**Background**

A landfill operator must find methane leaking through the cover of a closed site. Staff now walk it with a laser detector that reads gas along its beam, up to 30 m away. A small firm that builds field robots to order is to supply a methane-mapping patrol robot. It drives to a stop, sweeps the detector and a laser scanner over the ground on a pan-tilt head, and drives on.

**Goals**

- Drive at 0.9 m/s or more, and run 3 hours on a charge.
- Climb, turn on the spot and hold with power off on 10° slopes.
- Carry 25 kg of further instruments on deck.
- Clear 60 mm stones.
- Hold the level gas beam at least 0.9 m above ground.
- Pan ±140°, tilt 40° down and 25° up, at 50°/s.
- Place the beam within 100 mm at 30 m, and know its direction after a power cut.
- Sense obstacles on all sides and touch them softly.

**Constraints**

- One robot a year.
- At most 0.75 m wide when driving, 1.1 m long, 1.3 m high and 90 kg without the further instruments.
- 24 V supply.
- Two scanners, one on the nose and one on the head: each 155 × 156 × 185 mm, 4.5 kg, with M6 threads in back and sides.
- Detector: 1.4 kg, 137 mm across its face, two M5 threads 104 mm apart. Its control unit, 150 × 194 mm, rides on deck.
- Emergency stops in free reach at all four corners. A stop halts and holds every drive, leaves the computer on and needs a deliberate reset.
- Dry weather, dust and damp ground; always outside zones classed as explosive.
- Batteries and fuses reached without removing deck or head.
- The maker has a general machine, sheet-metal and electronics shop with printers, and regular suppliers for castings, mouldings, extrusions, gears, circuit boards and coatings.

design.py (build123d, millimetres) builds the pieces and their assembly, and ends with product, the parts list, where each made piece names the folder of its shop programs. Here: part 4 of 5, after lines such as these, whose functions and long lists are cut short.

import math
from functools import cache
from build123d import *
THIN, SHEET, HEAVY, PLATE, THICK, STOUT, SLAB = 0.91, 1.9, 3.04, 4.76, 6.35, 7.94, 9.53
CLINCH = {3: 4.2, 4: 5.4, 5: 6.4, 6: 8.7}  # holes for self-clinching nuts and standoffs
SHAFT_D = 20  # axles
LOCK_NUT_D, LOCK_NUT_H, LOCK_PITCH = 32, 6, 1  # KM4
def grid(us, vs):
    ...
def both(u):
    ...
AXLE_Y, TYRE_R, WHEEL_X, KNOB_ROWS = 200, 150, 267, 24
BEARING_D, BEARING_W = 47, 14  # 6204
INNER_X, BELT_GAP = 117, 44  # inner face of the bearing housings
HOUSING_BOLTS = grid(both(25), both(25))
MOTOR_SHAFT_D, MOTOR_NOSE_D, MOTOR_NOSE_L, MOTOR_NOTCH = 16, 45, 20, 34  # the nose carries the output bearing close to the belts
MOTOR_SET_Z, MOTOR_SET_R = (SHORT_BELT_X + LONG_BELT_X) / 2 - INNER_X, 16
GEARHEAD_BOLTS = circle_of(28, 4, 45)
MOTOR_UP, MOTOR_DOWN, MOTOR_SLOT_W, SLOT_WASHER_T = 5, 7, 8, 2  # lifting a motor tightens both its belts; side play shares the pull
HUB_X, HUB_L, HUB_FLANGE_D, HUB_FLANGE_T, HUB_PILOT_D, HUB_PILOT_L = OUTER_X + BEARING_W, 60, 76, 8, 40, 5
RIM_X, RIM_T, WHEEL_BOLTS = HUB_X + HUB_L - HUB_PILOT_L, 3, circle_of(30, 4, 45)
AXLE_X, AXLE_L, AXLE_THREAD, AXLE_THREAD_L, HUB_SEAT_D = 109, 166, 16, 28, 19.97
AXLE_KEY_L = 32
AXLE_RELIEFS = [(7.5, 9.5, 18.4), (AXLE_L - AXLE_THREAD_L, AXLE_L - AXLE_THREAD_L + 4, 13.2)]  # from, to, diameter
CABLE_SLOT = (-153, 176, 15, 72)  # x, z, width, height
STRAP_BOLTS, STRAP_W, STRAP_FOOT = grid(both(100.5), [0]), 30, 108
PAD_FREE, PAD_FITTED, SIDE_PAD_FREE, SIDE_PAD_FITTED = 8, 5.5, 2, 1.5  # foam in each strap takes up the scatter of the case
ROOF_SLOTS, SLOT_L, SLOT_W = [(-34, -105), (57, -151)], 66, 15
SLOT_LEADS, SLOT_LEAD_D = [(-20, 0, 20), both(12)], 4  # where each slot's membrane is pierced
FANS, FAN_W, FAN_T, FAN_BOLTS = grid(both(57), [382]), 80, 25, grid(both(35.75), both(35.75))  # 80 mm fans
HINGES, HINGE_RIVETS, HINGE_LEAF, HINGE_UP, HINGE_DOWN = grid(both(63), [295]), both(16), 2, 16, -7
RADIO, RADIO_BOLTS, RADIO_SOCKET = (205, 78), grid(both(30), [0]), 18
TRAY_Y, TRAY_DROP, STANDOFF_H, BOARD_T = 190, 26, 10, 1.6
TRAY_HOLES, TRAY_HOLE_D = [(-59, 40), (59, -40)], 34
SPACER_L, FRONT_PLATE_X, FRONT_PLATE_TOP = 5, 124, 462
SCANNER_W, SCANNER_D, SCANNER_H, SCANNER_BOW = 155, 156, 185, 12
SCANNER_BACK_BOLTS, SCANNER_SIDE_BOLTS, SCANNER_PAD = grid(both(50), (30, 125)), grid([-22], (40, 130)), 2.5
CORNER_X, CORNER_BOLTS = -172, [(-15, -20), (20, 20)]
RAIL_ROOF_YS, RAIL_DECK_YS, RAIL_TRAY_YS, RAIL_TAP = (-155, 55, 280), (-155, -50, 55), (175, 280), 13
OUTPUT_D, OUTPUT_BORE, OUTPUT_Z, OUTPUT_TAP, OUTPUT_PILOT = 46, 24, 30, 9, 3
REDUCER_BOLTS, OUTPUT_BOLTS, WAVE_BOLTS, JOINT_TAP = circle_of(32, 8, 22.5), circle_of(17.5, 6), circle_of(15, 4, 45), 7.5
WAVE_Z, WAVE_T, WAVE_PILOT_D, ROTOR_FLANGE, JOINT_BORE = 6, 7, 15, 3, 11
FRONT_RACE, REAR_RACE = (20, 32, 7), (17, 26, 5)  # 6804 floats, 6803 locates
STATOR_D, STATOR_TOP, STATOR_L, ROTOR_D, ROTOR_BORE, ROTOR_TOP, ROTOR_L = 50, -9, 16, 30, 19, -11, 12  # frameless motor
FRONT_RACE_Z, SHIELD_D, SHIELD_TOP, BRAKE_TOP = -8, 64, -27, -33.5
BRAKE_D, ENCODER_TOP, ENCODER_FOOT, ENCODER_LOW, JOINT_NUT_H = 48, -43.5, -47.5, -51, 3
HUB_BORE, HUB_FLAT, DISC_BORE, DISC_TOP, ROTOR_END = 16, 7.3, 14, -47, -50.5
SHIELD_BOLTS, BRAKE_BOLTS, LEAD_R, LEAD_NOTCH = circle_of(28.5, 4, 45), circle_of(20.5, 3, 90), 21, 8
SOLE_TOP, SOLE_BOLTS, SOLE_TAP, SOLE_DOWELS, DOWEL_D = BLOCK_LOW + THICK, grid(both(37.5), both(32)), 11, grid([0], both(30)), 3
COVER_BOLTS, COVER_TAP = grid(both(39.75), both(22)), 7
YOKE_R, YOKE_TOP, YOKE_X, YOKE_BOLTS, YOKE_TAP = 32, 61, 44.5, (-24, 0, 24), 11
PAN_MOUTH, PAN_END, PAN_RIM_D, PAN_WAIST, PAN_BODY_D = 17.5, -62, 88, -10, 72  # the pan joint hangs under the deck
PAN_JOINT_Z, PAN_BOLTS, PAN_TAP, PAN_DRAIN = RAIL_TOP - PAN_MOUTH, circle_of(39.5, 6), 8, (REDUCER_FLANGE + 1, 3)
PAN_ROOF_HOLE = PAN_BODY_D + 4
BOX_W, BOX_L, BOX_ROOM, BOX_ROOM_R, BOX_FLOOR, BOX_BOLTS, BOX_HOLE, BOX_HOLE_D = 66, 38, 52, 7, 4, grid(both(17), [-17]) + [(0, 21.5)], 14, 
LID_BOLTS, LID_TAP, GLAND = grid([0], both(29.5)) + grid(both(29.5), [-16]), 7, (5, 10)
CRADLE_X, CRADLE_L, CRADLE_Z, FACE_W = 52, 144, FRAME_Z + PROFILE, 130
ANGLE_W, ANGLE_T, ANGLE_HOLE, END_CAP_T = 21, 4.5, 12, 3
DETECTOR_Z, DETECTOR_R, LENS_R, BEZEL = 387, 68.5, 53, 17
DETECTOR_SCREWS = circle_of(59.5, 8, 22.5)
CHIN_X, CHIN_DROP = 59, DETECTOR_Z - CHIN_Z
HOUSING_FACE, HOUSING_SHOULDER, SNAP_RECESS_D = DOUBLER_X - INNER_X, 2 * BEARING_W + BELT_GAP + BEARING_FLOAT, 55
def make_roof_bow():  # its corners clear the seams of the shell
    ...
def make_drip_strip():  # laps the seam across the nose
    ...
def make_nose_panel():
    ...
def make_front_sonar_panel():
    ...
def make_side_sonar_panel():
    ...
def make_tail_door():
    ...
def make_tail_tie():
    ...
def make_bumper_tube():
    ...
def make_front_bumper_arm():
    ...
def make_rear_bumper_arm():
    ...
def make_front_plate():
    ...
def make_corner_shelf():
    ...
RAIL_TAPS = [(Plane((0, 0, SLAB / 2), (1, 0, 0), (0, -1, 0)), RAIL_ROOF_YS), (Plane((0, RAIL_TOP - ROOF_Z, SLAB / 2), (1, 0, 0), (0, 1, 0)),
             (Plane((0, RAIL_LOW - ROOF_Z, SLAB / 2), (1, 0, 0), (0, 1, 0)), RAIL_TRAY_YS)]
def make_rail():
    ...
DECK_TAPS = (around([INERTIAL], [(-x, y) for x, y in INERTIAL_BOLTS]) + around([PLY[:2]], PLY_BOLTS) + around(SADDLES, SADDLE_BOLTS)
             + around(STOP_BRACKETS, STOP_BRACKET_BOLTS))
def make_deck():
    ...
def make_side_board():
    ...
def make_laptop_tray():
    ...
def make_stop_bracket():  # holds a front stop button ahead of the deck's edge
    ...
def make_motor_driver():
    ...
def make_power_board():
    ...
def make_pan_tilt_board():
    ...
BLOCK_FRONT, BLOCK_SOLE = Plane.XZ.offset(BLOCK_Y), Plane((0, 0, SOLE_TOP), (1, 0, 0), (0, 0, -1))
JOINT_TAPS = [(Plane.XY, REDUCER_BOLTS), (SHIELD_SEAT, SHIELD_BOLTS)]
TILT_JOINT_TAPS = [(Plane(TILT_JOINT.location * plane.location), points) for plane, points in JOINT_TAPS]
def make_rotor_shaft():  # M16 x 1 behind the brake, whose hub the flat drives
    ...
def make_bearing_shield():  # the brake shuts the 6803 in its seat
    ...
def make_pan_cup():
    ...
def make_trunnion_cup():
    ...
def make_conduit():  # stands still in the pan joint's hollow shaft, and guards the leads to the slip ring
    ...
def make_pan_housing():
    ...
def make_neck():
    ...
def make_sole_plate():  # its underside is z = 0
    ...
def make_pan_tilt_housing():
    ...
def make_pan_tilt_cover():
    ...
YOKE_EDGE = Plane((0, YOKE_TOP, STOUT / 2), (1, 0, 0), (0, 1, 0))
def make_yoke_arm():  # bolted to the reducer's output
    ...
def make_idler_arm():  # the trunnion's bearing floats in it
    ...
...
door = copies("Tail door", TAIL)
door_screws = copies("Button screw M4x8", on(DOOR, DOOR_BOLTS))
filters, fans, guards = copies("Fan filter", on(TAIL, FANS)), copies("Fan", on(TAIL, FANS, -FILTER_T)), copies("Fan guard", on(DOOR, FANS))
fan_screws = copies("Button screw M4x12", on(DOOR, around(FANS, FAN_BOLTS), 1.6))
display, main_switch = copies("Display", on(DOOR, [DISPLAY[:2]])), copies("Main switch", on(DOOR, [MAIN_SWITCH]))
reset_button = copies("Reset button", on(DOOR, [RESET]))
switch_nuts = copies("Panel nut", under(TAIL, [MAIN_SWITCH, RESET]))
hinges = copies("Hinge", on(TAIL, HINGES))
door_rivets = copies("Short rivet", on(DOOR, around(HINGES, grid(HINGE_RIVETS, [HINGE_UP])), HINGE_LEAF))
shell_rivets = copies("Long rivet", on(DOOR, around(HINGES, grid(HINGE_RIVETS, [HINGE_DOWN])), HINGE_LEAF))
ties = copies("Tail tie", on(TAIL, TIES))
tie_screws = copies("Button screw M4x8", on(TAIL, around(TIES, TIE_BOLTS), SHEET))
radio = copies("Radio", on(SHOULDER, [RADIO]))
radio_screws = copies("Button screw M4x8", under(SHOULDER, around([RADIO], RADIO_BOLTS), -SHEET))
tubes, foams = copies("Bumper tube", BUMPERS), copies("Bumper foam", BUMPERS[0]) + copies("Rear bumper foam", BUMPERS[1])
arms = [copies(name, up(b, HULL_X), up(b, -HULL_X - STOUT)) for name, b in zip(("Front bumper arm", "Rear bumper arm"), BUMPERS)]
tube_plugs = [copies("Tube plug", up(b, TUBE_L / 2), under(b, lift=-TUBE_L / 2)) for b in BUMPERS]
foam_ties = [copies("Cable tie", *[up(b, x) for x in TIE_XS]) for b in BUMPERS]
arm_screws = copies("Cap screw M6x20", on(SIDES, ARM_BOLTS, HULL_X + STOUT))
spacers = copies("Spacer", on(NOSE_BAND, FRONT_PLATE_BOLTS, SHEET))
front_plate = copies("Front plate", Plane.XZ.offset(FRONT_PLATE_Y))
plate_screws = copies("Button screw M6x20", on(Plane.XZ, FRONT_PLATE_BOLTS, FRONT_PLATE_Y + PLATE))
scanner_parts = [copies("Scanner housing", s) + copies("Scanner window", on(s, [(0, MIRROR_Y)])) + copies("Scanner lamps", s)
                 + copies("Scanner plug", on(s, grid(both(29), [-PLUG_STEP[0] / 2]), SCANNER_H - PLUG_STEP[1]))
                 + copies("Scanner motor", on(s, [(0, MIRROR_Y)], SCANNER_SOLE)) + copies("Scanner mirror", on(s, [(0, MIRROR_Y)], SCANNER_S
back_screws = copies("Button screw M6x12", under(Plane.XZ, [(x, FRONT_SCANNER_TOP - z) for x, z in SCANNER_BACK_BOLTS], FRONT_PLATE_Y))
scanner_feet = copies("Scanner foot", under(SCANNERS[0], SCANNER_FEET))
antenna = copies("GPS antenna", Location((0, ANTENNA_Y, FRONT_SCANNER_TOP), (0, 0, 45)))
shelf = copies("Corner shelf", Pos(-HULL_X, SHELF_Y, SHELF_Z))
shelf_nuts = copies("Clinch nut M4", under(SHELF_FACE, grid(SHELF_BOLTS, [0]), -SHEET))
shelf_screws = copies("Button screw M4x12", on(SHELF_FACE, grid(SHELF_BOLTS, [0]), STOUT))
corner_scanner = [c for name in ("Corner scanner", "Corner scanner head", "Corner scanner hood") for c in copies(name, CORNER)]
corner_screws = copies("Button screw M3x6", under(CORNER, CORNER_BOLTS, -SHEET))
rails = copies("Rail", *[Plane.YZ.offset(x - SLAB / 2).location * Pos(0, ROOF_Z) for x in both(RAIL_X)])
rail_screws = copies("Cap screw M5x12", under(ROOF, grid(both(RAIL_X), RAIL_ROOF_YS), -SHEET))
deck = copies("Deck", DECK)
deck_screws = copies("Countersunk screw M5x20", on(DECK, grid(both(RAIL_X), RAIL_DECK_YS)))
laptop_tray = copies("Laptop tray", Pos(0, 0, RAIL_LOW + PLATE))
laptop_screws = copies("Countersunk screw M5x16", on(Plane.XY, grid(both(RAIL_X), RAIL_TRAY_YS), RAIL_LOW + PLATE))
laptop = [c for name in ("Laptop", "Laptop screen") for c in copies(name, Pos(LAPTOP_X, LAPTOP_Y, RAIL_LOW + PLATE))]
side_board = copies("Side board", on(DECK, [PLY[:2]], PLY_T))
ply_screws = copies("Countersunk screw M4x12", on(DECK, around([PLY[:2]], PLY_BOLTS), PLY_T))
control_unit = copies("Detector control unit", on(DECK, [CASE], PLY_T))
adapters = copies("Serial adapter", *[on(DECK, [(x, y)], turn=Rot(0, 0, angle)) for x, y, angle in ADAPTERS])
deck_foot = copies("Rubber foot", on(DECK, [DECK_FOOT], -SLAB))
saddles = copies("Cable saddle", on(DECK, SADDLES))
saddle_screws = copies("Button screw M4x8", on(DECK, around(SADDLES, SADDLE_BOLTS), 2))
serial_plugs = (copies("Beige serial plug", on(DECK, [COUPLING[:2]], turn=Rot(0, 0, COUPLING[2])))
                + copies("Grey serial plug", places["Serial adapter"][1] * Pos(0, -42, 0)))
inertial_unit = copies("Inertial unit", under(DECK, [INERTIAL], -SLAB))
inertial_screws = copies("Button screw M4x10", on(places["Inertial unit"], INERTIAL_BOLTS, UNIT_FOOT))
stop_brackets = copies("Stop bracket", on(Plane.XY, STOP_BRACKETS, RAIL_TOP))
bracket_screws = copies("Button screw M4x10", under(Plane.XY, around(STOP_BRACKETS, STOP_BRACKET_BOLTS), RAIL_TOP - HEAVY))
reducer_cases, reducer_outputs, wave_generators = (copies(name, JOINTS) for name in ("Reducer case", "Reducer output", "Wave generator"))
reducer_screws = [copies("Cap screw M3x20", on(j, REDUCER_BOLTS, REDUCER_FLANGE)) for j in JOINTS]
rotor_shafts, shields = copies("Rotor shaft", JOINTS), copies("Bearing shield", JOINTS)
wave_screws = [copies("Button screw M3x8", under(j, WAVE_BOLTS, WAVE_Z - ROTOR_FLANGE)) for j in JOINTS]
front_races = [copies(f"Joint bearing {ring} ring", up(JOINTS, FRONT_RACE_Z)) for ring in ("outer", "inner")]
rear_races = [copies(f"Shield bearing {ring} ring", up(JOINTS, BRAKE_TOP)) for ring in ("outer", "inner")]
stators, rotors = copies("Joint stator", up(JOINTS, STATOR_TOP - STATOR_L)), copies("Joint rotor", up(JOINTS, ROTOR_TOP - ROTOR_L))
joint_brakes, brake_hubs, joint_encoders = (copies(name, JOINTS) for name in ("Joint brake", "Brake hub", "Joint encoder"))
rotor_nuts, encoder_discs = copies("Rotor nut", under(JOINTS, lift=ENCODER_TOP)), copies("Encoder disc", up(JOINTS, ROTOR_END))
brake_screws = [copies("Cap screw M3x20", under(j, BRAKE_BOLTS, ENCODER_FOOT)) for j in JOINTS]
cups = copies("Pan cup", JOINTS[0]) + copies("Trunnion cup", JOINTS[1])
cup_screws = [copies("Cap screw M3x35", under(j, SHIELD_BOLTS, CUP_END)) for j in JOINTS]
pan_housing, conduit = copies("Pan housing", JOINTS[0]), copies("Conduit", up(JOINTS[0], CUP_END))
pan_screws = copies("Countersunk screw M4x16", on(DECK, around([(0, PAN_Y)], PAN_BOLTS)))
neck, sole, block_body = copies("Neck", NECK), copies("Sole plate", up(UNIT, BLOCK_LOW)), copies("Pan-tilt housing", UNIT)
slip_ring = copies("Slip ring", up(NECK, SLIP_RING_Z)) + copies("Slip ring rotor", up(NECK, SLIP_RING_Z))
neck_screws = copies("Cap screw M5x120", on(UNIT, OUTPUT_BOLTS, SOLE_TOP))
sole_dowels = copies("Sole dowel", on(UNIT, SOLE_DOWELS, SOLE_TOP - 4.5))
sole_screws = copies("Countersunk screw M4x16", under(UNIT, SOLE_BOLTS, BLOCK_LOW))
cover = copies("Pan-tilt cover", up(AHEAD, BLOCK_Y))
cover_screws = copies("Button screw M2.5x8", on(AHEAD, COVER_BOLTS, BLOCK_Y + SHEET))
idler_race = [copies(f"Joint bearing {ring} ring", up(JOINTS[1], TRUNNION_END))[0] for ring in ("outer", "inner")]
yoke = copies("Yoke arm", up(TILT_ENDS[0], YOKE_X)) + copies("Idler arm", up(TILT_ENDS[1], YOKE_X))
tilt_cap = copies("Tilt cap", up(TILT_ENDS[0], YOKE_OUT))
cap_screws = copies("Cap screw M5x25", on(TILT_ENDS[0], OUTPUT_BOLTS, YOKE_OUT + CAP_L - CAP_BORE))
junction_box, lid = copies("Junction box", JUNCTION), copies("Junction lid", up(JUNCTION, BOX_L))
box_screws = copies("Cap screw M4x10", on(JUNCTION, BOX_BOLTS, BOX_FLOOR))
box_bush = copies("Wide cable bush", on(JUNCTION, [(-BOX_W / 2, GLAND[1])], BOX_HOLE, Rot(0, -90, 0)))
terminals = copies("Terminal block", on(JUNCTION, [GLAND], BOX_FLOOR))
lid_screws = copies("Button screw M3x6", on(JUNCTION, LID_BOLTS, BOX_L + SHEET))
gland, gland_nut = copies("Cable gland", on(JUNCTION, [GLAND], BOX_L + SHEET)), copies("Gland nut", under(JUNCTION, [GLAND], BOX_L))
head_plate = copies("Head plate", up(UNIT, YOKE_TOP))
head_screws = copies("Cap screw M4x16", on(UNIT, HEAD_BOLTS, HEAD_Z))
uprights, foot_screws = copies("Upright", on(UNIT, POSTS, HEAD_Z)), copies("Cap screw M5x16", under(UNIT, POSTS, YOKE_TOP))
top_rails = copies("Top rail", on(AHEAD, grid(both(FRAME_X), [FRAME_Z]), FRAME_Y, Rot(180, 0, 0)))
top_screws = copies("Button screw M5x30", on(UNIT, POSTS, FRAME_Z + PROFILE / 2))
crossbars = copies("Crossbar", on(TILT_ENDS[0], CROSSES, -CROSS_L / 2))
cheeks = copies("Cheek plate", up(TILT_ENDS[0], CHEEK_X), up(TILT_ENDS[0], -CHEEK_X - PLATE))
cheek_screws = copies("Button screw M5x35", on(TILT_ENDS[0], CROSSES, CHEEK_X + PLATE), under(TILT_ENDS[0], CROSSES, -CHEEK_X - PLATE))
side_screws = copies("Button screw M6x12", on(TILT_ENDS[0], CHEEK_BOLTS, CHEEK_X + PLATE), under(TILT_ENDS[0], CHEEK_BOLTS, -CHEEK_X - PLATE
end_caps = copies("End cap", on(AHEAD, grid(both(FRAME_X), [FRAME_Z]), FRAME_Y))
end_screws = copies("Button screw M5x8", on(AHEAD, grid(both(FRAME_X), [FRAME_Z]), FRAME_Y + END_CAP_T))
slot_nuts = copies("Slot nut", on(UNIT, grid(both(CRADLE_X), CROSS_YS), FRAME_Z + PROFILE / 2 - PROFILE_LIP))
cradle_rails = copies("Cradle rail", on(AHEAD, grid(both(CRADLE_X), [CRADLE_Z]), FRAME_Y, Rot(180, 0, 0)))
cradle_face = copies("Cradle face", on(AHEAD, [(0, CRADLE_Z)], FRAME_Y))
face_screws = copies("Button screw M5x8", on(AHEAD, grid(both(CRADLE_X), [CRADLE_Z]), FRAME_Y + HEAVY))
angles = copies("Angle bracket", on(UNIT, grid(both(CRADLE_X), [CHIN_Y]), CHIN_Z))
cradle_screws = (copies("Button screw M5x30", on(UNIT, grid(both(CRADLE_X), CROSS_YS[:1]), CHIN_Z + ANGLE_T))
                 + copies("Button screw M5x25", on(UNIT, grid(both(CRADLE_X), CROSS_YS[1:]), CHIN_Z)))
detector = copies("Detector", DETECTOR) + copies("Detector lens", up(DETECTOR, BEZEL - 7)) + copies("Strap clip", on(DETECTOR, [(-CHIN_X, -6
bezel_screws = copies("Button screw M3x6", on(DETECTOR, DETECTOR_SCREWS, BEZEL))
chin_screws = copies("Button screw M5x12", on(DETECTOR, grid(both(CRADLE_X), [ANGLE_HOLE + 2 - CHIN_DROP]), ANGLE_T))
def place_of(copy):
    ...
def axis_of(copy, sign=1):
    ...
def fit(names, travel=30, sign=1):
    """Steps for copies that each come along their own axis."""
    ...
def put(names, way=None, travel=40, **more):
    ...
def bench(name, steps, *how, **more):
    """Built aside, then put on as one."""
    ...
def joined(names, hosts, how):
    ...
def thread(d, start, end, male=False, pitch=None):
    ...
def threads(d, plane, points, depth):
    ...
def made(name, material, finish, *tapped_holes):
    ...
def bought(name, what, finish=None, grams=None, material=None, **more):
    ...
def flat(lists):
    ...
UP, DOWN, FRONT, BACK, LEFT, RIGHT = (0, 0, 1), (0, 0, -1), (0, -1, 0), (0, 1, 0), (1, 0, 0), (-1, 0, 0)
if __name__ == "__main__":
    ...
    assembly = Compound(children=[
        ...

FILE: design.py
        *[place * make_roof_bow() for place in places["Roof bow"]],  # Roof bow
        *[place * make_drip_strip() for place in places["Drip strip"]],  # Drip strip
        *[place * make_nose_panel() for place in places["Nose panel"]],  # Nose panel
        *[place * make_front_sonar_panel() for place in places["Front sonar panel"]],  # Front sonar panel
        *[place * make_side_sonar_panel() for place in places["Side sonar panel"]],  # Side sonar panel
        *[place * make_tail_door() for place in places["Tail door"]],  # Tail door
        *[place * make_tail_tie() for place in places["Tail tie"]],  # Tail tie
        *[place * make_bumper_tube() for place in places["Bumper tube"]],  # Bumper tube
        *[place * make_front_bumper_arm() for place in places["Front bumper arm"]],  # Front bumper arm
        *[place * make_rear_bumper_arm() for place in places["Rear bumper arm"]],  # Rear bumper arm
        *[place * make_front_plate() for place in places["Front plate"]],  # Front plate
        *[place * make_corner_shelf() for place in places["Corner shelf"]],  # Corner shelf
        *[place * make_rail() for place in places["Rail"]],  # Rail
        *[place * make_deck() for place in places["Deck"]],  # Deck
        *[place * make_side_board() for place in places["Side board"]],  # Side board
        *[place * make_laptop_tray() for place in places["Laptop tray"]],  # Laptop tray
        *[place * make_stop_bracket() for place in places["Stop bracket"]],  # Stop bracket
        *[place * make_motor_driver() for place in places["Motor driver"]],  # Motor driver
        *[place * make_power_board() for place in places["Power board"]],  # Power board
        *[place * make_pan_tilt_board() for place in places["Pan-tilt board"]],  # Pan-tilt board
        *[place * make_rotor_shaft() for place in places["Rotor shaft"]],  # Rotor shaft
        *[place * make_bearing_shield() for place in places["Bearing shield"]],  # Bearing shield
        *[place * make_pan_cup() for place in places["Pan cup"]],  # Pan cup
        *[place * make_trunnion_cup() for place in places["Trunnion cup"]],  # Trunnion cup
        *[place * make_conduit() for place in places["Conduit"]],  # Conduit
        *[place * make_pan_housing() for place in places["Pan housing"]],  # Pan housing
        *[place * make_neck() for place in places["Neck"]],  # Neck
        *[place * make_sole_plate() for place in places["Sole plate"]],  # Sole plate
        *[place * make_pan_tilt_housing() for place in places["Pan-tilt housing"]],  # Pan-tilt housing
        *[place * make_pan_tilt_cover() for place in places["Pan-tilt cover"]],  # Pan-tilt cover
        *[place * make_yoke_arm() for place in places["Yoke arm"]],  # Yoke arm
        *[place * make_idler_arm() for place in places["Idler arm"]],  # Idler arm
        *[place * make_tilt_cap() for place in places["Tilt cap"]],  # Tilt cap
        *[place * make_junction_box() for place in places["Junction box"]],  # Junction box
        *[place * make_junction_lid() for place in places["Junction lid"]],  # Junction lid
        *[place * make_head_plate() for place in places["Head plate"]],  # Head plate
        *[place * make_cheek_plate() for place in places["Cheek plate"]],  # Cheek plate
        *[place * make_crossbar() for place in places["Crossbar"]],  # Crossbar
        *[place * make_upright() for place in places["Upright"]],  # Upright
        *[place * make_top_rail() for place in places["Top rail"]],  # Top rail
        *[place * make_cradle_rail() for place in places["Cradle rail"]],  # Cradle rail
        *[place * make_cradle_face() for place in places["Cradle face"]],  # Cradle face
        *[place * make_tyre() for place in places["Tyre"]],  # Tyre
        *[place * make_rim() for place in places["Rim"]],  # Rim
        *[place * make_axle_pulley() for place in places["Axle pulley"]],  # Axle pulley
        *[place * make_motor_pulley() for place in places["Motor pulley"]],  # Motor pulley
        *[place * make_belt(-AXLE_Y) for place in places["Long belt"]],  # Long belt
        *[place * make_belt(AXLE_Y) for place in places["Short belt"]],  # Short belt
        *[place * make_gearmotor() for place in places["Gearmotor"]],  # Gearmotor
        *[place * make_gearmotor_shaft() for place in places["Gearmotor shaft"]],  # Gearmotor shaft
        *[place * make_motor_brake() for place in places["Motor brake"]],  # Motor brake
        *[place * make_release_knob() for place in places["Release knob"]],  # Release knob
        *[place * make_motor_encoder() for place in places["Motor encoder"]],  # Motor encoder
        *[place * make_battery() for place in places["Battery"]],  # Battery
        *[place * make_battery_pad(160, PAD_FREE) for place in places["Battery pad"]],  # Battery pad
        *[place * make_battery_pad(100, SIDE_PAD_FREE) for place in places["Battery side pad"]],  # Battery side pad
        *[place * make_bumper_foam() for place in places["Bumper foam"]],  # Bumper foam
        *[place * make_bumper_foam(True) for place in places["Rear bumper foam"]],  # Rear bumper foam
        *[place * make_cable_tie() for place in places["Cable tie"]],  # Cable tie
        *[place * make_sonar() for place in places["Sonar"]],  # Sonar
        *[place * make_stop_switch() for place in places["Stop switch"]],  # Stop switch
        *[place * make_stop_mushroom() for place in places["Stop mushroom"]],  # Stop mushroom
        *[place * make_main_switch() for place in places["Main switch"]],  # Main switch
        *[place * make_reset_button() for place in places["Reset button"]],  # Reset button
        *[place * make_charging_socket() for place in places["Charging socket"]],  # Charging socket
        *[place * make_display() for place in places["Display"]],  # Display
        *[place * make_fan() for place in places["Fan"]],  # Fan
        *[place * make_fan_filter() for place in places["Fan filter"]],  # Fan filter
        *[place * make_fan_guard() for place in places["Fan guard"]],  # Fan guard
        *[place * make_hinge() for place in places["Hinge"]],  # Hinge
        *[place * make_radio() for place in places["Radio"]],  # Radio
        *[place * make_computer() for place in places["Computer"]],  # Computer
        *[place * make_sonar_board() for place in places["Sonar board"]],  # Sonar board
        *[place * make_inertial_unit() for place in places["Inertial unit"]],  # Inertial unit
        *[place * make_harness_socket() for place in places["Harness socket"]],  # Harness socket
        *[place * make_harness_plug() for place in places["Harness plug"]],  # Harness plug
        *[place * make_converter() for place in places["Converter"]],  # Converter
        *[place * make_contactor() for place in places["Contactor"]],  # Contactor
        *[place * make_main_fuse() for place in places["Main fuse"]],  # Main fuse
        *[place * make_earth_bar() for place in places["Earth bar"]],  # Earth bar
        *[place * make_fuse_block() for place in places["Fuse block"]],  # Fuse block
        *[place * make_terminal_block() for place in places["Terminal block"]],  # Terminal block
        *[place * make_reducer_case() for place in places["Reducer case"]],  # Reducer case
        *[place * make_reducer_output() for place in places["Reducer output"]],  # Reducer output
        *[place * make_wave_generator() for place in places["Wave generator"]],  # Wave generator
        *[place * make_ring(ROTOR_D + 0.8, STATOR_D, STATOR_L) for place in places["Joint stator"]],  # Joint stator
        *[place * make_ring(ROTOR_BORE, ROTOR_D, ROTOR_L) for place in places["Joint rotor"]],  # Joint rotor
        *[place * make_joint_brake() for place in places["Joint brake"]],  # Joint brake
        *[place * make_brake_hub() for place in places["Brake hub"]],  # Brake hub
        *[place * make_joint_encoder() for place in places["Joint encoder"]],  # Joint encoder
        *[place * make_ring(DISC_BORE, 22, DISC_TOP - ROTOR_END) for place in places["Encoder disc"]],  # Encoder disc
        *[place * make_slip_ring() for place in places["Slip ring"]],  # Slip ring
        *[place * make_slip_ring_rotor() for place in places["Slip ring rotor"]],  # Slip ring rotor
        *[place * make_scanner_housing() for place in places["Scanner housing"]],  # Scanner housing
        *[place * make_scanner_window() for place in places["Scanner window"]],  # Scanner window
        *[place * make_scanner_lamps() for place in places["Scanner lamps"]],  # Scanner lamps
        *[place * make_scanner_plug() for place in places["Scanner plug"]],  # Scanner plug
        *[place * make_scanner_motor() for place in places["Scanner motor"]],  # Scanner motor
        *[place * make_scanner_mirror() for place in places["Scanner mirror"]],  # Scanner mirror
        *[place * make_scanner_foot() for place in places["Scanner foot"]],  # Scanner foot
        *[place * make_antenna() for place in places["GPS antenna"]],  # GPS antenna
        *[place * make_corner_scanner() for place in places["Corner scanner"]],  # Corner scanner
        *[place * make_corner_scanner_head() for place in places["Corner scanner head"]],  # Corner scanner head
        *[place * make_corner_scanner_hood() for place in places["Corner scanner hood"]],  # Corner scanner hood
        *[place * make_detector() for place in places["Detector"]],  # Detector
        *[place * make_detector_lens() for place in places["Detector lens"]],  # Detector lens
        *[place * make_strap_clip() for place in places["Strap clip"]],  # Strap clip
        *[place * make_control_unit() for place in places["Detector control unit"]],  # Detector control unit
        *[place * make_serial_adapter() for place in places["Serial adapter"]],  # Serial adapter
        *[place * make_serial_plug() for place in places["Beige serial plug"]],  # Beige serial plug
        *[place * make_serial_plug() for place in places["Grey serial plug"]],  # Grey serial plug
        *[place * make_cable_saddle() for place in places["Cable saddle"]],  # Cable saddle
        *[place * make_laptop() for place in places["Laptop"]],  # Laptop
        *[place * make_laptop_screen() for place in places["Laptop screen"]],  # Laptop screen
        *[place * make_outer_ring(28.7, 41, BEARING_D, BEARING_W) for place in places["Axle bearing outer ring"]],  # Axle bearing outer ring
        *[place * make_inner_ring(SHAFT_D, 28.6, BEARING_W) for place in places["Axle bearing inner ring"]],  # Axle bearing inner ring
        *[place * make_outer_ring(28.7, 41, BEARING_D, BEARING_W, True) for place in places["Locating bearing outer ring"]],  # Locating bearing outer ring
        *[place * make_inner_ring(SHAFT_D, 28.6, BEARING_W) for place in places["Locating bearing inner ring"]],  # Locating bearing inner ring
        *[place * make_outer_ring(23.9, 29, *FRONT_RACE[1:]) for place in places["Joint bearing outer ring"]],  # Joint bearing outer ring
        *[place * make_inner_ring(FRONT_RACE[0], 23.8, FRONT_RACE[2]) for place in places["Joint bearing inner ring"]],  # Joint bearing inner ring
        *[place * make_outer_ring(20, 23.7, *REAR_RACE[1:]) for place in places["Shield bearing outer ring"]],  # Shield bearing outer ring
        *[place * make_inner_ring(REAR_RACE[0], 19.9, REAR_RACE[2]) for place in places["Shield bearing inner ring"]],  # Shield bearing inner ring
        *[place * make_lip_seal() for place in places["Lip seal"]],  # Lip seal
        *[place * make_key(AXLE_KEY_L) for place in places["Axle key"]],  # Axle key
        *[place * make_slotted_nut(SHAFT_D, LOCK_NUT_D, LOCK_NUT_H) for place in places["Lock nut"]],  # Lock nut
        *[place * make_slotted_nut(HUB_BORE, 22, JOINT_NUT_H) for place in places["Rotor nut"]],  # Rotor nut
        *[place * make_slotted_nut(22, 29, 5) for place in places["Panel nut"]],  # Panel nut
        *[place * make_nut(16, 24, 14.8, 4.8) for place in places["Axle nut"]],  # Axle nut
        *[place * make_nut(12, 18, 6) for place in places["Gland nut"]],  # Gland nut
        *[place * make_nut(10, 16, 5) for place in places["Knob nut"]],  # Knob nut
        *[place * make_gland() for place in places["Cable gland"]],  # Cable gland
        *[place * make_ring(17, 30, 3) for place in places["Washer M16"]],  # Washer M16
        *[place * make_ring(6.4, 30, SLOT_WASHER_T) for place in places["Washer M6"]],  # Washer M6
        *[place * make_ring(6.4, 13, SPACER_L) for place in places["Spacer"]],  # Spacer
        *[place * make_ring(3, CLINCH[3], STANDOFF_H) for place in places["Standoff"]],  # Standoff
        *[place * make_grommet(TRAY_HOLE_D, TRAY_HOLE_D, 0) for place in places["Grommet"]],  # Grommet
        *[place * make_grommet(SLOT_L, SLOT_W, 7, leads=SLOT_LEADS[0]) for place in places["Slot grommet"]],  # Slot grommet
        *[place * make_grommet(SLOT_L, SLOT_W, 7, leads=SLOT_LEADS[1]) for place in places["Twin slot grommet"]],  # Twin slot grommet
        *[place * make_grommet(PAN_ROOF_HOLE, PAN_ROOF_HOLE, 0) for place in places["Pan grommet"]],  # Pan grommet
        *[place * make_grommet(*CABLE_SLOT[2:], 4, SHEET + HEAVY) for place in places["Front grommet"]],  # Front grommet
        *[place * make_cable_bush(BOX_HOLE_D, 8) for place in places["Wide cable bush"]],  # Wide cable bush
        *[place * make_tube_plug() for place in places["Tube plug"]],  # Tube plug
        *[place * make_foot() for place in places["Rubber foot"]],  # Rubber foot
        *[place * make_slot_nut() for place in places["Slot nut"]],  # Slot nut
        *[place * make_end_cap() for place in places["End cap"]],  # End cap
        *[place * make_angle_bracket() for place in places["Angle bracket"]],  # Angle bracket
        *[place * make_dowel(DOWEL_D, 10) for place in places["Sole dowel"]],  # Sole dowel
        *[place * make_rivet(SHEET + HINGE_LEAF) for place in places["Short rivet"]],  # Short rivet
        *[place * make_rivet(2 * SHEET + HINGE_LEAF) for place in places["Long rivet"]],  # Long rivet
        *[place * make_wheel_bolt() for place in places["Wheel bolt"]],  # Wheel bolt
        *[place * make_clinch_nut(4) for place in places["Clinch nut M4"]],  # Clinch nut M4
        *[place * make_clinch_nut(5) for place in places["Clinch nut M5"]],  # Clinch nut M5
        *[place * make_clinch_nut(6) for place in places["Clinch nut M6"]],  # Clinch nut M6
        *[place * make_button_screw(2.5, 8) for place in places["Button screw M2.5x8"]],  # Button screw M2.5x8
        *[place * make_button_screw(3, 6) for place in places["Button screw M3x6"]],  # Button screw M3x6
        *[place * make_button_screw(3, 8) for place in places["Button screw M3x8"]],  # Button screw M3x8
        *[place * make_button_screw(4, 8) for place in places["Button screw M4x8"]],  # Button screw M4x8
        *[place * make_button_screw(4, 10) for place in places["Button screw M4x10"]],  # Button screw M4x10
        *[place * make_button_screw(4, 12) for place in places["Button screw M4x12"]],  # Button screw M4x12
        *[place * make_button_screw(5, 8) for place in places["Button screw M5x8"]],  # Button screw M5x8
        *[place * make_button_screw(5, 10) for place in places["Button screw M5x10"]],  # Button screw M5x10
        *[place * make_button_screw(5, 12) for place in places["Button screw M5x12"]],  # Button screw M5x12
        *[place * make_button_screw(5, 25) for place in places["Button screw M5x25"]],  # Button screw M5x25
        *[place * make_button_screw(5, 30) for place in places["Button screw M5x30"]],  # Button screw M5x30
        *[place * make_button_screw(5, 35) for place in places["Button screw M5x35"]],  # Button screw M5x35
        *[place * make_button_screw(6, 12) for place in places["Button screw M6x12"]],  # Button screw M6x12
        *[place * make_button_screw(6, 16) for place in places["Button screw M6x16"]],  # Button screw M6x16
        *[place * make_button_screw(6, 20) for place in places["Button screw M6x20"]],  # Button screw M6x20
        *[place * make_cap_screw(3, 20) for place in places["Cap screw M3x20"]],  # Cap screw M3x20
        *[place * make_cap_screw(3, 35) for place in places["Cap screw M3x35"]],  # Cap screw M3x35
        *[place * make_cap_screw(4, 10) for place in places["Cap screw M4x10"]],  # Cap screw M4x10
        *[place * make_cap_screw(4, 16) for place in places["Cap screw M4x16"]],  # Cap screw M4x16
        *[place * make_cap_screw(5, 12) for place in places["Cap screw M5x12"]],  # Cap screw M5x12
        *[place * make_cap_screw(5, 16) for place in places["Cap screw M5x16"]],  # Cap screw M5x16
        *[place * make_cap_screw(5, 25) for place in places["Cap screw M5x25"]],  # Cap screw M5x25
        *[place * make_cap_screw(5, 120) for place in places["Cap screw M5x120"]],  # Cap screw M5x120
        *[place * make_cap_screw(6, 20) for place in places["Cap screw M6x20"]],  # Cap screw M6x20
        *[place * make_cap_screw(6, 100) for place in places["Cap screw M6x100"]],  # Cap screw M6x100
        *[place * make_sunk_screw(4, 12) for place in places["Countersunk screw M4x12"]],  # Countersunk screw M4x12
        *[place * make_sunk_screw(4, 16) for place in places["Countersunk screw M4x16"]],  # Countersunk screw M4x16
        *[place * make_sunk_screw(5, 16) for place in places["Countersunk screw M5x16"]],  # Countersunk screw M5x16
        *[place * make_sunk_screw(5, 20) for place in places["Countersunk screw M5x20"]],  # Countersunk screw M5x20
        *[place * make_set_screw(5, 8) for place in places["Set screw M5x8"]],  # Set screw M5x8
        *[place * make_set_screw(6, 40) for place in places["Set screw M6x40"]],  # Set screw M6x40
    ])

    AL_SHEET, AL_BAR, AL_PROFILE = "aluminium 5052-H32", "aluminium 6061-T6", "aluminium 6063-T6"
    RED, BLACK, BARE, CHAMPAGNE, BLUE = "#b5371f paint", "#262424 paint", "aluminium", "#b3a388 paint", "#3c8cd2 paint"
    DARK, STEEL = "#1e1e20 plastic", "zinc steel"
    STANDARD = {"Button": "ISO7380", "Cap": "ISO4762", "Countersunk": "ISO10642", "Set": "ISO4026"}
    GEARMOTOR = "DC servo gearmotor 24 V 250 W 3000 rpm, planetary 20:1 for 3 kN radial load, with spring brake 0.6 N m, hand release and 500-line encoder"
    REDUCER = "strain wave reducer, flat hollow unit size 20 with cross-roller bearing, 160:1, 28 N m rated, 64 peak, 95 momentary, greased and sealed"
    JOINT_MOTOR = "frameless brushless motor 50 x 16, 24 V 50 W, 0.3 N m at 5 A, 0.5 N m peak, 2500 rpm"

    JOINT_BRAKE, JOINT_ENCODER = "spring-applied brake 48 x 10, 0.4 N m, 24 V 4 W", "hollow multi-turn absolute encoder, 17 bit, no battery, 5 V 0.3 W"
    SLIP_RING, HARNESS = "capsule slip ring 22 x 26, 18 ways of 2 A", "modular harness connector with locking lever, 2 poles of 70 A and 54 of 10 A"
    LOCATING = "ball bearing 6204-2RS-NR with snap ring, 20 x 47 x 14"
    SCANNER = "laser scanner LMS 200, 24 V 20 W, 180 deg, with its mirror motor"
    SMALL_SCANNER, WHEEL = "laser scanner URG-04LX, 5 V 2.5 W", "pneumatic wheel 300 x 100, knobby tyre on a 6 inch steel rim"
    STOP, LAPTOP = "emergency stop button 22 mm, one normally closed contact, 24 V 3 A", "laptop 12 inch with its own battery"
    TRANSCEIVER = "remote methane leak detector RMLD, transceiver, 1653 nm"
    NECK_THREAD = [thread(22, (0, 0, 0), (0, 0, -14), True, 1.5)]
    end_threads = lambda name: [thread(5, (0, 0, z), (0, 0, z + way * depth)) for z, way, depth in zip((0, PROFILES[name][0]), (1, -1), PROFILES[name][1]) if depth]

    pieces = {
        **made("Hull pan", AL_SHEET, RED), **made("Hull side", AL_SHEET, RED), **made("Doubler", AL_BAR, BARE), **made("Front panel", AL_SHEET, BLACK),
        **made("Battery hatch", AL_SHEET, RED), **made("Battery tray", AL_SHEET, BARE), **made("Battery strap", AL_SHEET, BARE), **made("Electronics tray", AL_SHEET, BARE),
        **made("Bearing housing", AL_BAR, BARE, threads(6, Plane.XY.offset(HOUSING_FACE), HOUSING_BOLTS, HOUSING_FACE - BEARING_W - BELT_GAP),
               threads(6, Plane.XY.offset(BEARING_W), HOUSING_BOLTS, BEARING_W)),
        **made("Axle", "alloy steel 42CrMo4", STEEL, [thread(SHAFT_D, (0, 0, 0), (0, 0, AXLE_RELIEFS[0][0]), True, LOCK_PITCH),
               thread(AXLE_THREAD, (0, 0, AXLE_L), (0, 0, AXLE_RELIEFS[1][1]), True)]),
        **made("Wheel hub", "steel C45", STEEL, threads(8, Plane.XY.offset(RIM_X - HUB_X), WHEEL_BOLTS, HUB_FLANGE_T)),
        **made("Drive plate", AL_BAR, BARE), **made("Motor plate", AL_BAR, BARE), **made("Motor pillar", AL_BAR, BARE), **made("Clamp plate", AL_BAR, BARE),
        **made("Shell", AL_SHEET, RED), **made("Left shell side", AL_SHEET, RED), **made("Right shell side", AL_SHEET, RED), **made("Roof bow", AL_SHEET, RED),
        **made("Nose panel", AL_SHEET, "#3d3b39 paint"), **made("Front sonar panel", AL_SHEET, BLACK), **made("Side sonar panel", AL_SHEET, BLACK),
        **made("Drip strip", AL_SHEET, RED), **made("Tail door", AL_SHEET, RED), **made("Tail tie", AL_SHEET, BARE),
        **made("Bumper tube", AL_BAR, BARE), **made("Front bumper arm", AL_SHEET, BARE), **made("Rear bumper arm", AL_SHEET, BARE),
        **made("Front plate", AL_BAR, BARE), **made("Corner shelf", AL_SHEET, BARE),
        **made("Rail", AL_BAR, BLACK, *[threads(5, plane, grid(ys, [0]), RAIL_TAP) for plane, ys in RAIL_TAPS]),
        **made("Deck", AL_BAR, "#cbc7bd paint", threads(4, Plane.XY, DECK_TAPS, SLAB)), **made("Side board", "plywood", "maple"),
        **made("Laptop tray", AL_BAR, BLACK), **made("Stop bracket", AL_SHEET, BLACK),
        **made("Motor driver", "FR4", "green plastic"), **made("Power board", "FR4", "green plastic"), **made("Pan-tilt board", "FR4", "green plastic"),
        **made("Rotor shaft", "stainless steel 303", "stainless steel", [thread(HUB_BORE, (0, 0, DISC_TOP), (0, 0, ENCODER_TOP + 1), True, LOCK_PITCH)]),
        **made("Bearing shield", AL_BAR, BARE, threads(3, Plane.XY.offset(SHIELD_TOP), BRAKE_BOLTS, SHIELD_TOP - BRAKE_TOP)),
        **made("Pan cup", AL_BAR, BARE), **made("Trunnion cup", AL_BAR, BARE), **made("Conduit", "stainless steel 304", "stainless steel"),
        **made("Pan housing", AL_BAR, BLACK, threads(4, Plane.XY.offset(PAN_MOUTH), PAN_BOLTS, PAN_TAP), *[threads(3, *taps, JOINT_TAP) for taps in JOINT_TAPS]),
        **made("Neck", AL_BAR, BARE), **made("Sole plate", AL_BAR, CHAMPAGNE),
        **made("Pan-tilt housing", AL_BAR, CHAMPAGNE, threads(2.5, BLOCK_FRONT, COVER_BOLTS, COVER_TAP), threads(4, BLOCK_SOLE, SOLE_BOLTS, SOLE_TAP),
               *[threads(3, *taps, JOINT_TAP) for taps in TILT_JOINT_TAPS]),
        **made("Pan-tilt cover", AL_SHEET, CHAMPAGNE), **made("Yoke arm", AL_BAR, CHAMPAGNE, threads(4, YOKE_EDGE, grid(YOKE_BOLTS, [0]), YOKE_TAP)),
        **made("Idler arm", AL_BAR, CHAMPAGNE, threads(4, YOKE_EDGE, grid(YOKE_BOLTS, [0]), YOKE_TAP), threads(4, Plane.XY.offset(STOUT), BOX_BOLTS, STOUT)),
        **made("Tilt cap", AL_BAR, BARE), **made("Junction box", AL_BAR, CHAMPAGNE, threads(3, Plane.XY.offset(BOX_L), LID_BOLTS, LID_TAP)),
        **made("Junction lid", AL_SHEET, CHAMPAGNE), **made("Head plate", AL_BAR, CHAMPAGNE), **made("Cheek plate", AL_BAR, BARE),
        **{k: v for name in PROFILES for k, v in made(name, AL_PROFILE, BARE, end_threads(name)).items()}, **made("Cradle face", AL_SHEET, BLACK),

        **bought("Tyre", WHEEL, "#3b3533 rubber", 1050, "rubber NR"), **bought("Rim", WHEEL, "#d8d8d4 paint", 600, "steel DC01"),
        **bought("Axle pulley", "timing belt pulley Poly Chain GT 8M, 50 teeth, two flanges, bored 20 with keyway", BARE, 270, AL_BAR),
        **bought("Motor pulley", "timing belt pulley Poly Chain GT 8M, 22 teeth, two belts wide, bored 16 with keyway", BARE, 160, AL_BAR,
                 threads=[thread(5, (0, MOTOR_SET_R + 4, MOTOR_SET_Z), (0, MOTOR_SHAFT_D / 2, MOTOR_SET_Z))]),
        **bought("Long belt", "timing belt Poly Chain GT Carbon 8MGT-800-12", "black rubber", 45, "TPU"),
        **bought("Short belt", "timing belt Poly Chain GT Carbon 8MGT-640-12", "black rubber", 36, "TPU"),
        **bought("Release knob", "twist-lock pull knob M10 with wire", DARK, 18, "PA6-GF30", threads=[thread(10, (0, 0, 0), (0, 0, -16), True, 1.5)]),
        **bought("Gearmotor", GEARMOTOR, "#303032 paint", 2200, "steel", threads=threads(5, Plane.XY, GEARHEAD_BOLTS, 10)),
        **bought("Gearmotor shaft", GEARMOTOR, "steel", 95, "steel"), **bought("Motor brake", GEARMOTOR, STEEL, 280, "steel"), **bought("Motor encoder", GEARMOTOR, DARK, 35, "ABS"),
        **bought("Battery", "sealed lead-acid battery 12 V 28 Ah, 175 x 166 x 125", "#3a3b40 plastic", 8100, "ABS"),
        **bought("Battery pad", f"self-adhesive EPDM foam strip {STRAP_W} x {PAD_FREE}", "#262424 foam", 5, "foam"),
        **bought("Battery side pad", f"self-adhesive EPDM foam strip {STRAP_W} x {SIDE_PAD_FREE}", "#262424 foam", 1, "foam"),
        **bought("Bumper foam", "slit self-adhesive polyethylene foam sleeve 32 x 30", "#7c7370 foam", 65, "foam"),
        **bought("Rear bumper foam", "slit self-adhesive polyethylene foam sleeve 32 x 30, notched with a knife", "#7c7370 foam", 63, "foam"), **bought("Cable tie", "cable tie 4.8 x 300", "#c4bcbc plastic", 2, "PA6"),
        **bought("Sonar", "electrostatic sonar transducer 43 mm, 50 kHz", "#2c2a26 paint", 9, "steel"),
        **bought("Stop switch", STOP, "chrome", 45, "zinc", threads=NECK_THREAD), **bought("Stop mushroom", STOP, "#c0201a plastic", 6, "PA6"),
        **bought("Main switch", "battery master switch 22 mm, 48 V 63 A", "chrome", 70, "zinc", threads=NECK_THREAD),
        **bought("Reset button", "flush push button 22 mm, one normally open contact, 24 V 3 A", "chrome", 30, "zinc", threads=NECK_THREAD),
        **bought("Charging socket", "charging socket 22 mm, three poles, 24 V 10 A", DARK, 30, "PA6", threads=NECK_THREAD),
        **bought("Display", "snap-in status display, serial, 5 V 0.5 W", DARK, 70, "ABS"),
        **bought("Fan", "fan 80 x 25, 24 V 2 W, with threaded inserts", DARK, 75, "PBT-GF30", threads=threads(4, Plane.XY, FAN_BOLTS, 10)),
        **bought("Fan filter", "fan filter 80, frame with fine stainless mesh", DARK, 9, "PA6"),
        **bought("Fan guard", "wire fan guard 80", "chrome", 16, "steel"), **bought("Hinge", "aluminium offset hinge 50 x 48", BARE, 22, AL_PROFILE),
        **bought("Radio", "outdoor wireless access point, 24 V 5 W over its network lead", "#dcdad6 plastic", 220, "ASA",
                 threads=threads(4, Plane.XY.offset(8), RADIO_BOLTS, 8)),
        **bought("Computer", "single-board computer 3.5 inch with heat sink, flash disk and a motion card for PWM, encoders and watchdog, 24 V 15 W", "green plastic", 260, "FR4"),
        **bought("Sonar board", "sonar ranging module, nine channels, 24 V 2 W", "green plastic", 40, "FR4"),
        **bought("Inertial unit", "GPS-aided inertial unit MTi-G, 5 V 0.7 W", "#e06a1c plastic", 68, "ABS"),
        **bought("Converter", "buck-boost converter 21 to 36 V in with low-battery cut-out, 24 V 150 W out", BARE, 280, AL_PROFILE),
        **bought("Contactor", "DC contactor 80 A, coil 24 V 4 W", DARK, 190, "PA6-GF30 V0"),
        **bought("Main fuse", "fuse holder with MIDI fuse 50 A", DARK, 45, "PA6-GF30 V0"), **bought("Earth bar", "bus bar, four studs, 100 A", DARK, 60, "PA6-GF30 V0"),
        **bought("Fuse block", "fuse block, four separate ways with blade fuses 10 A, 10 A, 25 A and 25 A", DARK, 70, "PA6-GF30 V0"),
        **bought("Harness socket", HARNESS, "grey plastic", 110, "PA6-GF30 V0"), **bought("Harness plug", HARNESS, "grey plastic", 100, "PA6-GF30 V0"),
        **bought("Terminal block", "lever terminal block, six poles, self-adhesive", "grey plastic", 8, "PA6"),
        **bought("Reducer case", REDUCER, "steel", 320, "steel"), **bought("Reducer output", REDUCER, "steel", 150, "steel", threads=threads(5, Plane.XY.offset(OUTPUT_Z), OUTPUT_BOLTS, OUTPUT_TAP)),
        **bought("Wave generator", REDUCER, "steel", 70, "steel", threads=threads(3, Plane.XY.offset(WAVE_Z + WAVE_T), WAVE_BOLTS, WAVE_T)),
        **bought("Joint stator", JOINT_MOTOR, "copper", 85, "steel"), **bought("Joint rotor", JOINT_MOTOR, "steel", 35, "steel"),
        **bought("Joint brake", JOINT_BRAKE, STEEL, 90, "steel"), **bought("Brake hub", JOINT_BRAKE, "steel", 16, "steel"),
        **bought("Joint encoder", JOINT_ENCODER, DARK, 14, "PA6-GF30"), **bought("Encoder disc", JOINT_ENCODER, "steel", 6, "steel"),
        **bought("Slip ring", SLIP_RING, DARK, 16, "PC"), **bought("Slip ring rotor", SLIP_RING, DARK, 5, "PC"),
        **bought("Scanner housing", SCANNER, BLUE, 3800, "aluminium A380", threads=threads(6, Plane((0, 0, 0), (-1, 0, 0), (0, 1, 0)), SCANNER_BACK_BOLTS, 10)
                 + [thread(6, (x, y, z), (x - math.copysign(10, x), y, z)) for x in both(SCANNER_W / 2 + SCANNER_PAD) for y, z in SCANNER_SIDE_BOLTS]),
        **bought("Scanner window", SCANNER, "#121214 plastic", 150, "PC"), **bought("Scanner lamps", SCANNER, "#55524e plastic", 10, "PC"),
        **bought("Scanner plug", SCANNER, DARK, 90, "PA6"), **bought("Scanner motor", SCANNER, "steel", 210, "steel"), **bought("Scanner mirror", SCANNER, "chrome", 150, AL_BAR),
        **bought("Scanner foot", "self-adhesive square rubber foot 19 x 11", "#5d5a5c rubber", 3, "rubber"),
        **bought("GPS antenna", "GPS patch antenna, active, 3 V, self-adhesive", "#3a3a3d plastic", 40, "ABS"),
        **bought("Corner scanner", SMALL_SCANNER, "#d9d6d2 plastic", 50, "PC", threads=threads(3, Plane.XY.offset(6), CORNER_BOLTS, 6)),
        **bought("Corner scanner head", SMALL_SCANNER, "#121214 plastic", 70, "PC"), **bought("Corner scanner hood", SMALL_SCANNER, "#a39b98 plastic", 40, "PC"),
        **bought("Detector", TRANSCEIVER, "#3a3335 plastic", 1300, "PC-ABS", threads=threads(3, Plane.XY.offset(BEZEL), DETECTOR_SCREWS, 8)
                 + threads(5, Plane.XY, grid(both(CRADLE_X), [ANGLE_HOLE + 2 - CHIN_DROP]), 10)),
        **bought("Detector lens", TRANSCEIVER, "#4a403f plastic", 60, "acrylic"), **bought("Strap clip", TRANSCEIVER, "#9c928c plastic", 6, "PA6"),
        **bought("Detector control unit", "methane detector control unit with its own battery", "#29292b plastic", 1100, "PC-ABS"),
        **bought("Serial adapter", "USB to RS-422 adapter with 24 V feed-through, 5 V 0.5 W", "#1f4fc0 plastic", 60, "ABS"), **bought("Cable saddle", "cable saddle 6 mm", "#d5d0c4 plastic", 1, "PA6"),
        **bought("Beige serial plug", "D-sub coupling, nine poles", "#d3cab2 plastic", 25, "ABS"), **bought("Grey serial plug", "D-sub plug, nine poles", "#6f706c plastic", 20, "ABS"),
        **bought("Laptop", LAPTOP, "#1c1a1a plastic", 1250, "PC-ABS"), **bought("Laptop screen", LAPTOP, "#4b7fae plastic", 100, "glass"),
        **bought("Axle bearing outer ring", "BEARING 6204"), **bought("Axle bearing inner ring", "BEARING 6204"),
        **bought("Locating bearing outer ring", LOCATING, "steel", 75, "bearing steel 100Cr6"), **bought("Locating bearing inner ring", LOCATING, "steel", 34, "bearing steel 100Cr6"),
        **bought("Joint bearing outer ring", "BEARING 6804"), **bought("Joint bearing inner ring", "BEARING 6804"),
        **bought("Shield bearing outer ring", "BEARING 6803"), **bought("Shield bearing inner ring", "BEARING 6803"),
        **bought("Lip seal", "radial shaft seal 30 x 40 x 7", "black rubber", 6, "rubber NBR"),
        **bought("Axle key", "parallel key DIN 6885 A 6 x 6 x 32", "steel", 9, "steel C45"),
        **bought("Rotor nut", "slotted ring nut M16 x 1, 22 x 3", "steel", 4, "steel C45", threads=[thread(HUB_BORE, (0, 0, 0), (0, 0, JOINT_NUT_H), pitch=LOCK_PITCH)]),
        **bought("Lock nut", "self-locking shaft nut M20 x 1, 32 x 6", "steel", 20, "steel C45", threads=[thread(SHAFT_D, (0, 0, 0), (0, 0, LOCK_NUT_H), pitch=LOCK_PITCH)]),
        **bought("Panel nut", "ring nut M22 x 1.5", STEEL, 8, "zinc", threads=[thread(22, (0, 0, 0), (0, 0, 5), pitch=1.5)]),
        **bought("Axle nut", "ISO7040 M16"), **bought("Gland nut", "ISO4035 M12x1.5"), **bought("Knob nut", "ISO4035 M10"), **bought("Cable gland", "GLAND M12", "grey plastic"),
        **bought("Washer M16", "ISO7089 M16"), **bought("Washer M6", "large washer 6.4 x 30 x 2", STEEL, 10, "steel"),
        **bought("Spacer", "round spacer 6.4 x 13 x 5", BARE, 1.4, AL_BAR), **bought("Standoff", f"STANDOFF M3x{STANDOFF_H}"),
        **bought("Grommet", "open grommet 34", "black rubber", 3, "rubber EPDM"), **bought("Pan grommet", "open grommet 76", "black rubber", 6, "rubber EPDM"),
        **bought("Slot grommet", "oval membrane grommet 66 x 15, pierced three times", "black rubber", 4, "rubber EPDM"),
        **bought("Twin slot grommet", "oval membrane grommet 66 x 15, pierced twice", "black rubber", 4, "rubber EPDM"),
        **bought("Front grommet", "oblong grommet 15 x 72", "black rubber", 4, "rubber EPDM"),
        **bought("Wide cable bush", "rubber cable bush for a 12 hole, 8 long", "black rubber", 0.4, "rubber EPDM"), **bought("Tube plug", "ribbed end plug for 1 1/4 inch tube", "black rubber", 5, "rubber EPDM"),
        **bought("Rubber foot", "FOOT 18x10"), **bought("Slot nut", "slot nut M5 for slot 6", STEEL, 2, "steel", threads=[thread(5, (0, 0, 1.2), (0, 0, -3.6))]),
        **bought("End cap", "profile end cap 20 x 20", DARK, 1.5, "PA6"), **bought("Angle bracket", "die-cast angle bracket 20 x 20", BARE, 10, "aluminium A380"),
        **bought("Sole dowel", f"ISO2338 {DOWEL_D}x10"),
        **bought("Short rivet", "RIVET 4x3.9"), **bought("Long rivet", "RIVET 4x5.8"), **bought("Wheel bolt", "ISO4017 M8x12"),
        **{f"Clinch nut M{d}": {"bought": f"CLINCH M{d}"} for d in (4, 5, 6)},
        **{name: {"bought": f"{STANDARD[name.split()[0]]} {name.split()[-1]}", "finish": "blackened steel" if name.startswith(("Cap", "Set")) else STEEL}
           for name in places if " screw M" in name}}

    head = flat([reducer_outputs[1:], idler_race[:1], yoke, tilt_cap, cap_screws, junction_box, lid, box_screws,
                 terminals, box_bush, lid_screws, gland, gland_nut, head_plate, head_screws, uprights, foot_screws, top_rails, top_screws, crossbars, cheeks, cheek_screws, side_screws,
                 end_caps, end_screws, slot_nuts, cradle_rails, cradle_face, face_screws, angles, cradle_screws, detector, bezel_screws, chin_screws, scanner_parts[1][:-1]])
    turret = flat([reducer_outputs[:1], neck, slip_ring[:1], sole, neck_screws, sole_dowels, sole_screws, block_body, cover, cover_screws, idler_race[1:],
                   [some[1] for some in (reducer_cases, front_races[0], rear_races[0], stators, shields, joint_brakes, joint_encoders, cups)],
                   reducer_screws[1], brake_screws[1], cup_screws[1]])
    bodies = {
        "base": pan, "turret": turret, "head": head,
        **{name: [some[k] for some in (axles, pulley_keys, hub_keys, pulleys, axle_locks, hubs, hub_washers, hub_nuts, rims, tyres, outer_races[1], inner_races[1])] + wheel_bolts[k]
           for k, name in enumerate(WHEELS)},
        **{f"{side} motor": [motor_shafts[k], motor_pulleys[k], pulley_screws[k]] for k, side in enumerate(("left", "right"))},
        **{f"{axis} rotor": [some[k] for some in (rotor_shafts, wave_generators, rotors, front_races[1], rear_races[1], brake_hubs, rotor_nuts, encoder_discs)] + wave_screws[k]
           for k, axis in enumerate(("pan", "tilt"))},
        "front mirror": scanner_parts[0][-1:], "top mirror": scanner_parts[1][-1:]}

    joins = flat([
        joined(hull_sides, pan, "weld"), joined(shell_sides, shell, "weld"), *[joined(arms[k], tubes[k:k + 1], "weld") for k in (0, 1)],  # TIG
        *[joined(bows, [host], "weld") for host in shell + shell_sides],  # stitched
        joined(hull_nuts, pan, "press"), joined(tray_nuts + tray_standoffs, tray, "press"), joined(shelf_nuts, shelf, "press"),
        joined(shell_nuts + roof_standoffs, shell, "press"),  # self-clinching: the sheet flows into their undercut
        *[joined(nuts, [host], "press") for some, hosts in ((doubler_nuts, doublers), (clamp_nuts, clamp_plates), (strap_nuts, straps), (dark_nuts, dark_panels)) for nuts, host in zip(some, hosts)],
        # Journals are drawn at their nominal size and ground to k5 or k6
        *[joined(races[1], hosts, "press") for races, hosts in ((outer_races, axles), (inner_races, axles), (front_races, rotor_shafts), (rear_races, rotor_shafts))],
        joined(idler_race[1:], cups[1:], "press"), joined(seals, housings, "press"), joined(sole_dowels, block_body, "press"),
        *[joined(pillars[k], motor_plates[k:k + 1], "press") for k in (0, 1)],
        joined(box_bush, junction_box, "press"), *[joined(tube_plugs[k], tubes[k:k + 1], "press") for k in (0, 1)],
        joined(stators, pan_housing + block_body, "glue"), joined(rotors, rotor_shafts, "glue"), joined(encoder_discs, rotor_shafts, "glue"),  # retaining compound
        joined(conduit, cups[:1], "glue"), joined(slip_ring, neck + conduit, "glue"),
        joined(dark_panels + drip_strip, 2 * shell + shell_sides + shell, "glue"),  # bedded in silicone
        *[joined(sonars, [host], "glue") for sonars, host in zip(panel_sonars + shell_sonars, dark_panels + shell + shell_sides)],  # silicone
        joined(tray_grommets, tray, "snap"), joined(roof_grommets, shell, "snap"), joined(front_grommet, pan, "snap"), joined(display, door, "snap"),
        *[joined(foam_ties[k], foams[k:k + 1], "tie") for k in (0, 1)], joined(foams, tubes, "glue"),
        *[joined([battery_pads[k], *side_pads[k]], straps[k:k + 1], "glue") for k in (0, 1)],
        joined(laptop[1:], laptop[:1], "glue"),  # the screen is part of the bought laptop
        joined(scanner_feet + antenna, scanner_parts[0][:1], "glue"), joined(deck_foot + adapters + serial_plugs, deck, "glue"), joined(terminals, junction_box, "glue"),  # adhesive pads
        joined(control_unit, side_board, "glue"), joined(laptop[:1], laptop_tray, "glue")])  # these two lift off: adhesive hook-and-loop tape

    def axle_unit(k):
        out, back = axis_of(axles[k]), axis_of(axles[k], -1)
        return bench(f"axle unit {k + 1}", [
            *put(housings[k]), *put([ring[k] for ring in outer_races], back, 90), *put(seals[k], out, 20), *put(pulleys[k], UP, 100), *put(belts[k], in_place="threaded"),
            *bench(f"keyed axle {k + 1}", put(axles[k]) + put(pulley_keys[k], Plane(place_of(axles[k])).y_dir * -1, 15), back, 180),
            *put([ring[k] for ring in inner_races], back, 35), *put(axle_locks[k], back, 20)], path=[[90 * v for v in back], [0, 0, 300]])

    def motor_unit(k):
        out = axis_of(gearmotors[k])
        return bench(f"motor unit {k + 1}", [
            *put([gearmotors[k], motor_shafts[k], brakes[k], encoders[k]]), *bench(f"motor mount {k + 1}", put(motor_plates[k]) + fit(pillars[k], 15), out, 70),
            *fit(gearhead_screws[k]), *put(motor_pulleys[k], out, 60), *fit(pulley_screws[k:k + 1])], UP, 200)

    def battery_pack(k):
        strap = put(straps[k]) + fit(strap_nuts[k]) + put(battery_pads[k], DOWN, 140) + fit(side_pads[k], 10)
        return bench(f"battery pack {k + 1}", [
            *put(hatches[k]), *put(battery_trays[k], UP), *put(batteries[k], UP), *bench(f"strap {k + 1}", strap, UP, 140), *fit(strap_screws[k])], DOWN, 140)

    def servo_joint(k, housing, cup):
        out, back = axis_of(rotor_shafts[k]), axis_of(rotor_shafts[k], -1)
        rotor = [*put([reducer_cases[k], reducer_outputs[k], wave_generators[k]]), *put(rotor_shafts[k], back, 15), *fit(wave_screws[k], 60),
                 *put([ring[k] for ring in front_races], back, 55), *put(rotors[k], back, 45)]
        return [*put(housing), *put(stators[k], back, 60), *bench(f"rotor {k + 1}", rotor, out, 85), *fit(reducer_screws[k], 40),
                *put(shields[k], back), *put([ring[k] for ring in rear_races], back), *put([joint_brakes[k], brake_hubs[k]], back), *put(rotor_nuts[k], back),
                *put([joint_encoders[k], encoder_discs[k]], back), *fit(brake_screws[k], 40), *cup, *fit(cup_screws[k], 45)]

    def wheel(k):
        out = axis_of(axles[k])
        return [*put(hub_keys[k], Plane(place_of(axles[k])).y_dir * -1, 15), *put(hubs[k], out, 100), *put(hub_washers[k], out), *put(hub_nuts[k], out),
                *put([rims[k], tyres[k]], out, 120), *fit(wheel_bolts[k], 90)]

    def bumper(k, way):
        along = axis_of(tubes[k])
        return bench(f"bumper {k + 1}", [*put(tubes[k]), *put(arms[k], [-v for v in way]), *fit(tube_plugs[k]), *put(foams[k], along, 460), *put(foam_ties[k], in_place="tied")], way, 120)

    shell_steps = [
        *put(shell), *put(shell_sides[0], LEFT), *put(shell_sides[1], RIGHT), *put(bows, DOWN, 210), *fit(shell_nuts), *fit(flat(shell_sonars), 30, -1),
        *flat(bench(f"dark panel {k + 1}", put(dark_panels[k]) + fit(dark_nuts[k]) + fit(panel_sonars[k], 30, -1), axis_of(dark_nuts[k][0]), 25) for k in range(4)),
        *fit(dark_screws + drip_strip), *flat(put([a, b], axis_of(a), 50) for a, b in zip(stop_switches[2:], mushrooms[2:])), *fit(stop_nuts[2:], 40), *fit(roof_grommets),
        *fit(roof_standoffs, 20, -1), *fit(roof_boards), *fit(roof_board_screws), *fit(radio), *fit(radio_screws), *put(rails, UP), *fit(rail_screws)]

    door_steps = [
        *put(door), *fit(filters, 20, -1), *fit(fans, 40, -1), *fit(guards), *fit(fan_screws), *fit(display + main_switch + reset_button, 50), *fit(switch_nuts, 45),
        *fit(hinges), *fit(door_rivets)]

    tilt_steps = [
        *servo_joint(1, block_body, put(cups[1], RIGHT)), *put(idler_race, RIGHT), *put(sole_dowels, DOWN), *fit(cover), *fit(cover_screws),
        *fit(yoke), *fit(tilt_cap), *fit(cap_screws, 40), *fit(junction_box), *fit(box_screws + terminals + box_bush, 50),
        *bench("lid", put(lid) + fit(gland) + fit(gland_nut), RIGHT), *fit(lid_screws)]

    deck_steps = [
        *put(deck), *bench("pan joint", servo_joint(0, pan_housing, bench("pan cup", put(cups[0]) + put(conduit, DOWN, 95), DOWN, 100)), DOWN), *fit(pan_screws),
        *put(neck, UP), *put(slip_ring, UP, 120), *put(sole, UP), *fit(neck_screws, 130), *bench("tilt joint", tilt_steps, UP), *fit(sole_screws, 210),
        *fit(inertial_unit), *fit(inertial_screws, 45),
        *flat(bench(f"front stop {k + 1}", put(stop_brackets[k]) + put([stop_switches[k], mushrooms[k]], FRONT, 50) + fit(stop_nuts[k:k + 1], 40), DOWN) for k in (0, 1)),
        *fit(bracket_screws, 45)]

    frame_steps = [
        *put(head_plate), *put(uprights, UP), *fit(foot_screws), *put(top_rails, UP), *fit(top_screws, 40), *put(crossbars[2], BACK),
        *flat(bench(f"crossbar {k + 1}", put(crossbars[k]) + put(slot_nuts[k], RIGHT) + put(slot_nuts[k + 2], LEFT), UP) for k in (0, 1)),
        *put(cheeks[0], LEFT), *put(cheeks[1], RIGHT), *fit(cheek_screws, 45), *fit(end_caps), *fit(end_screws)]
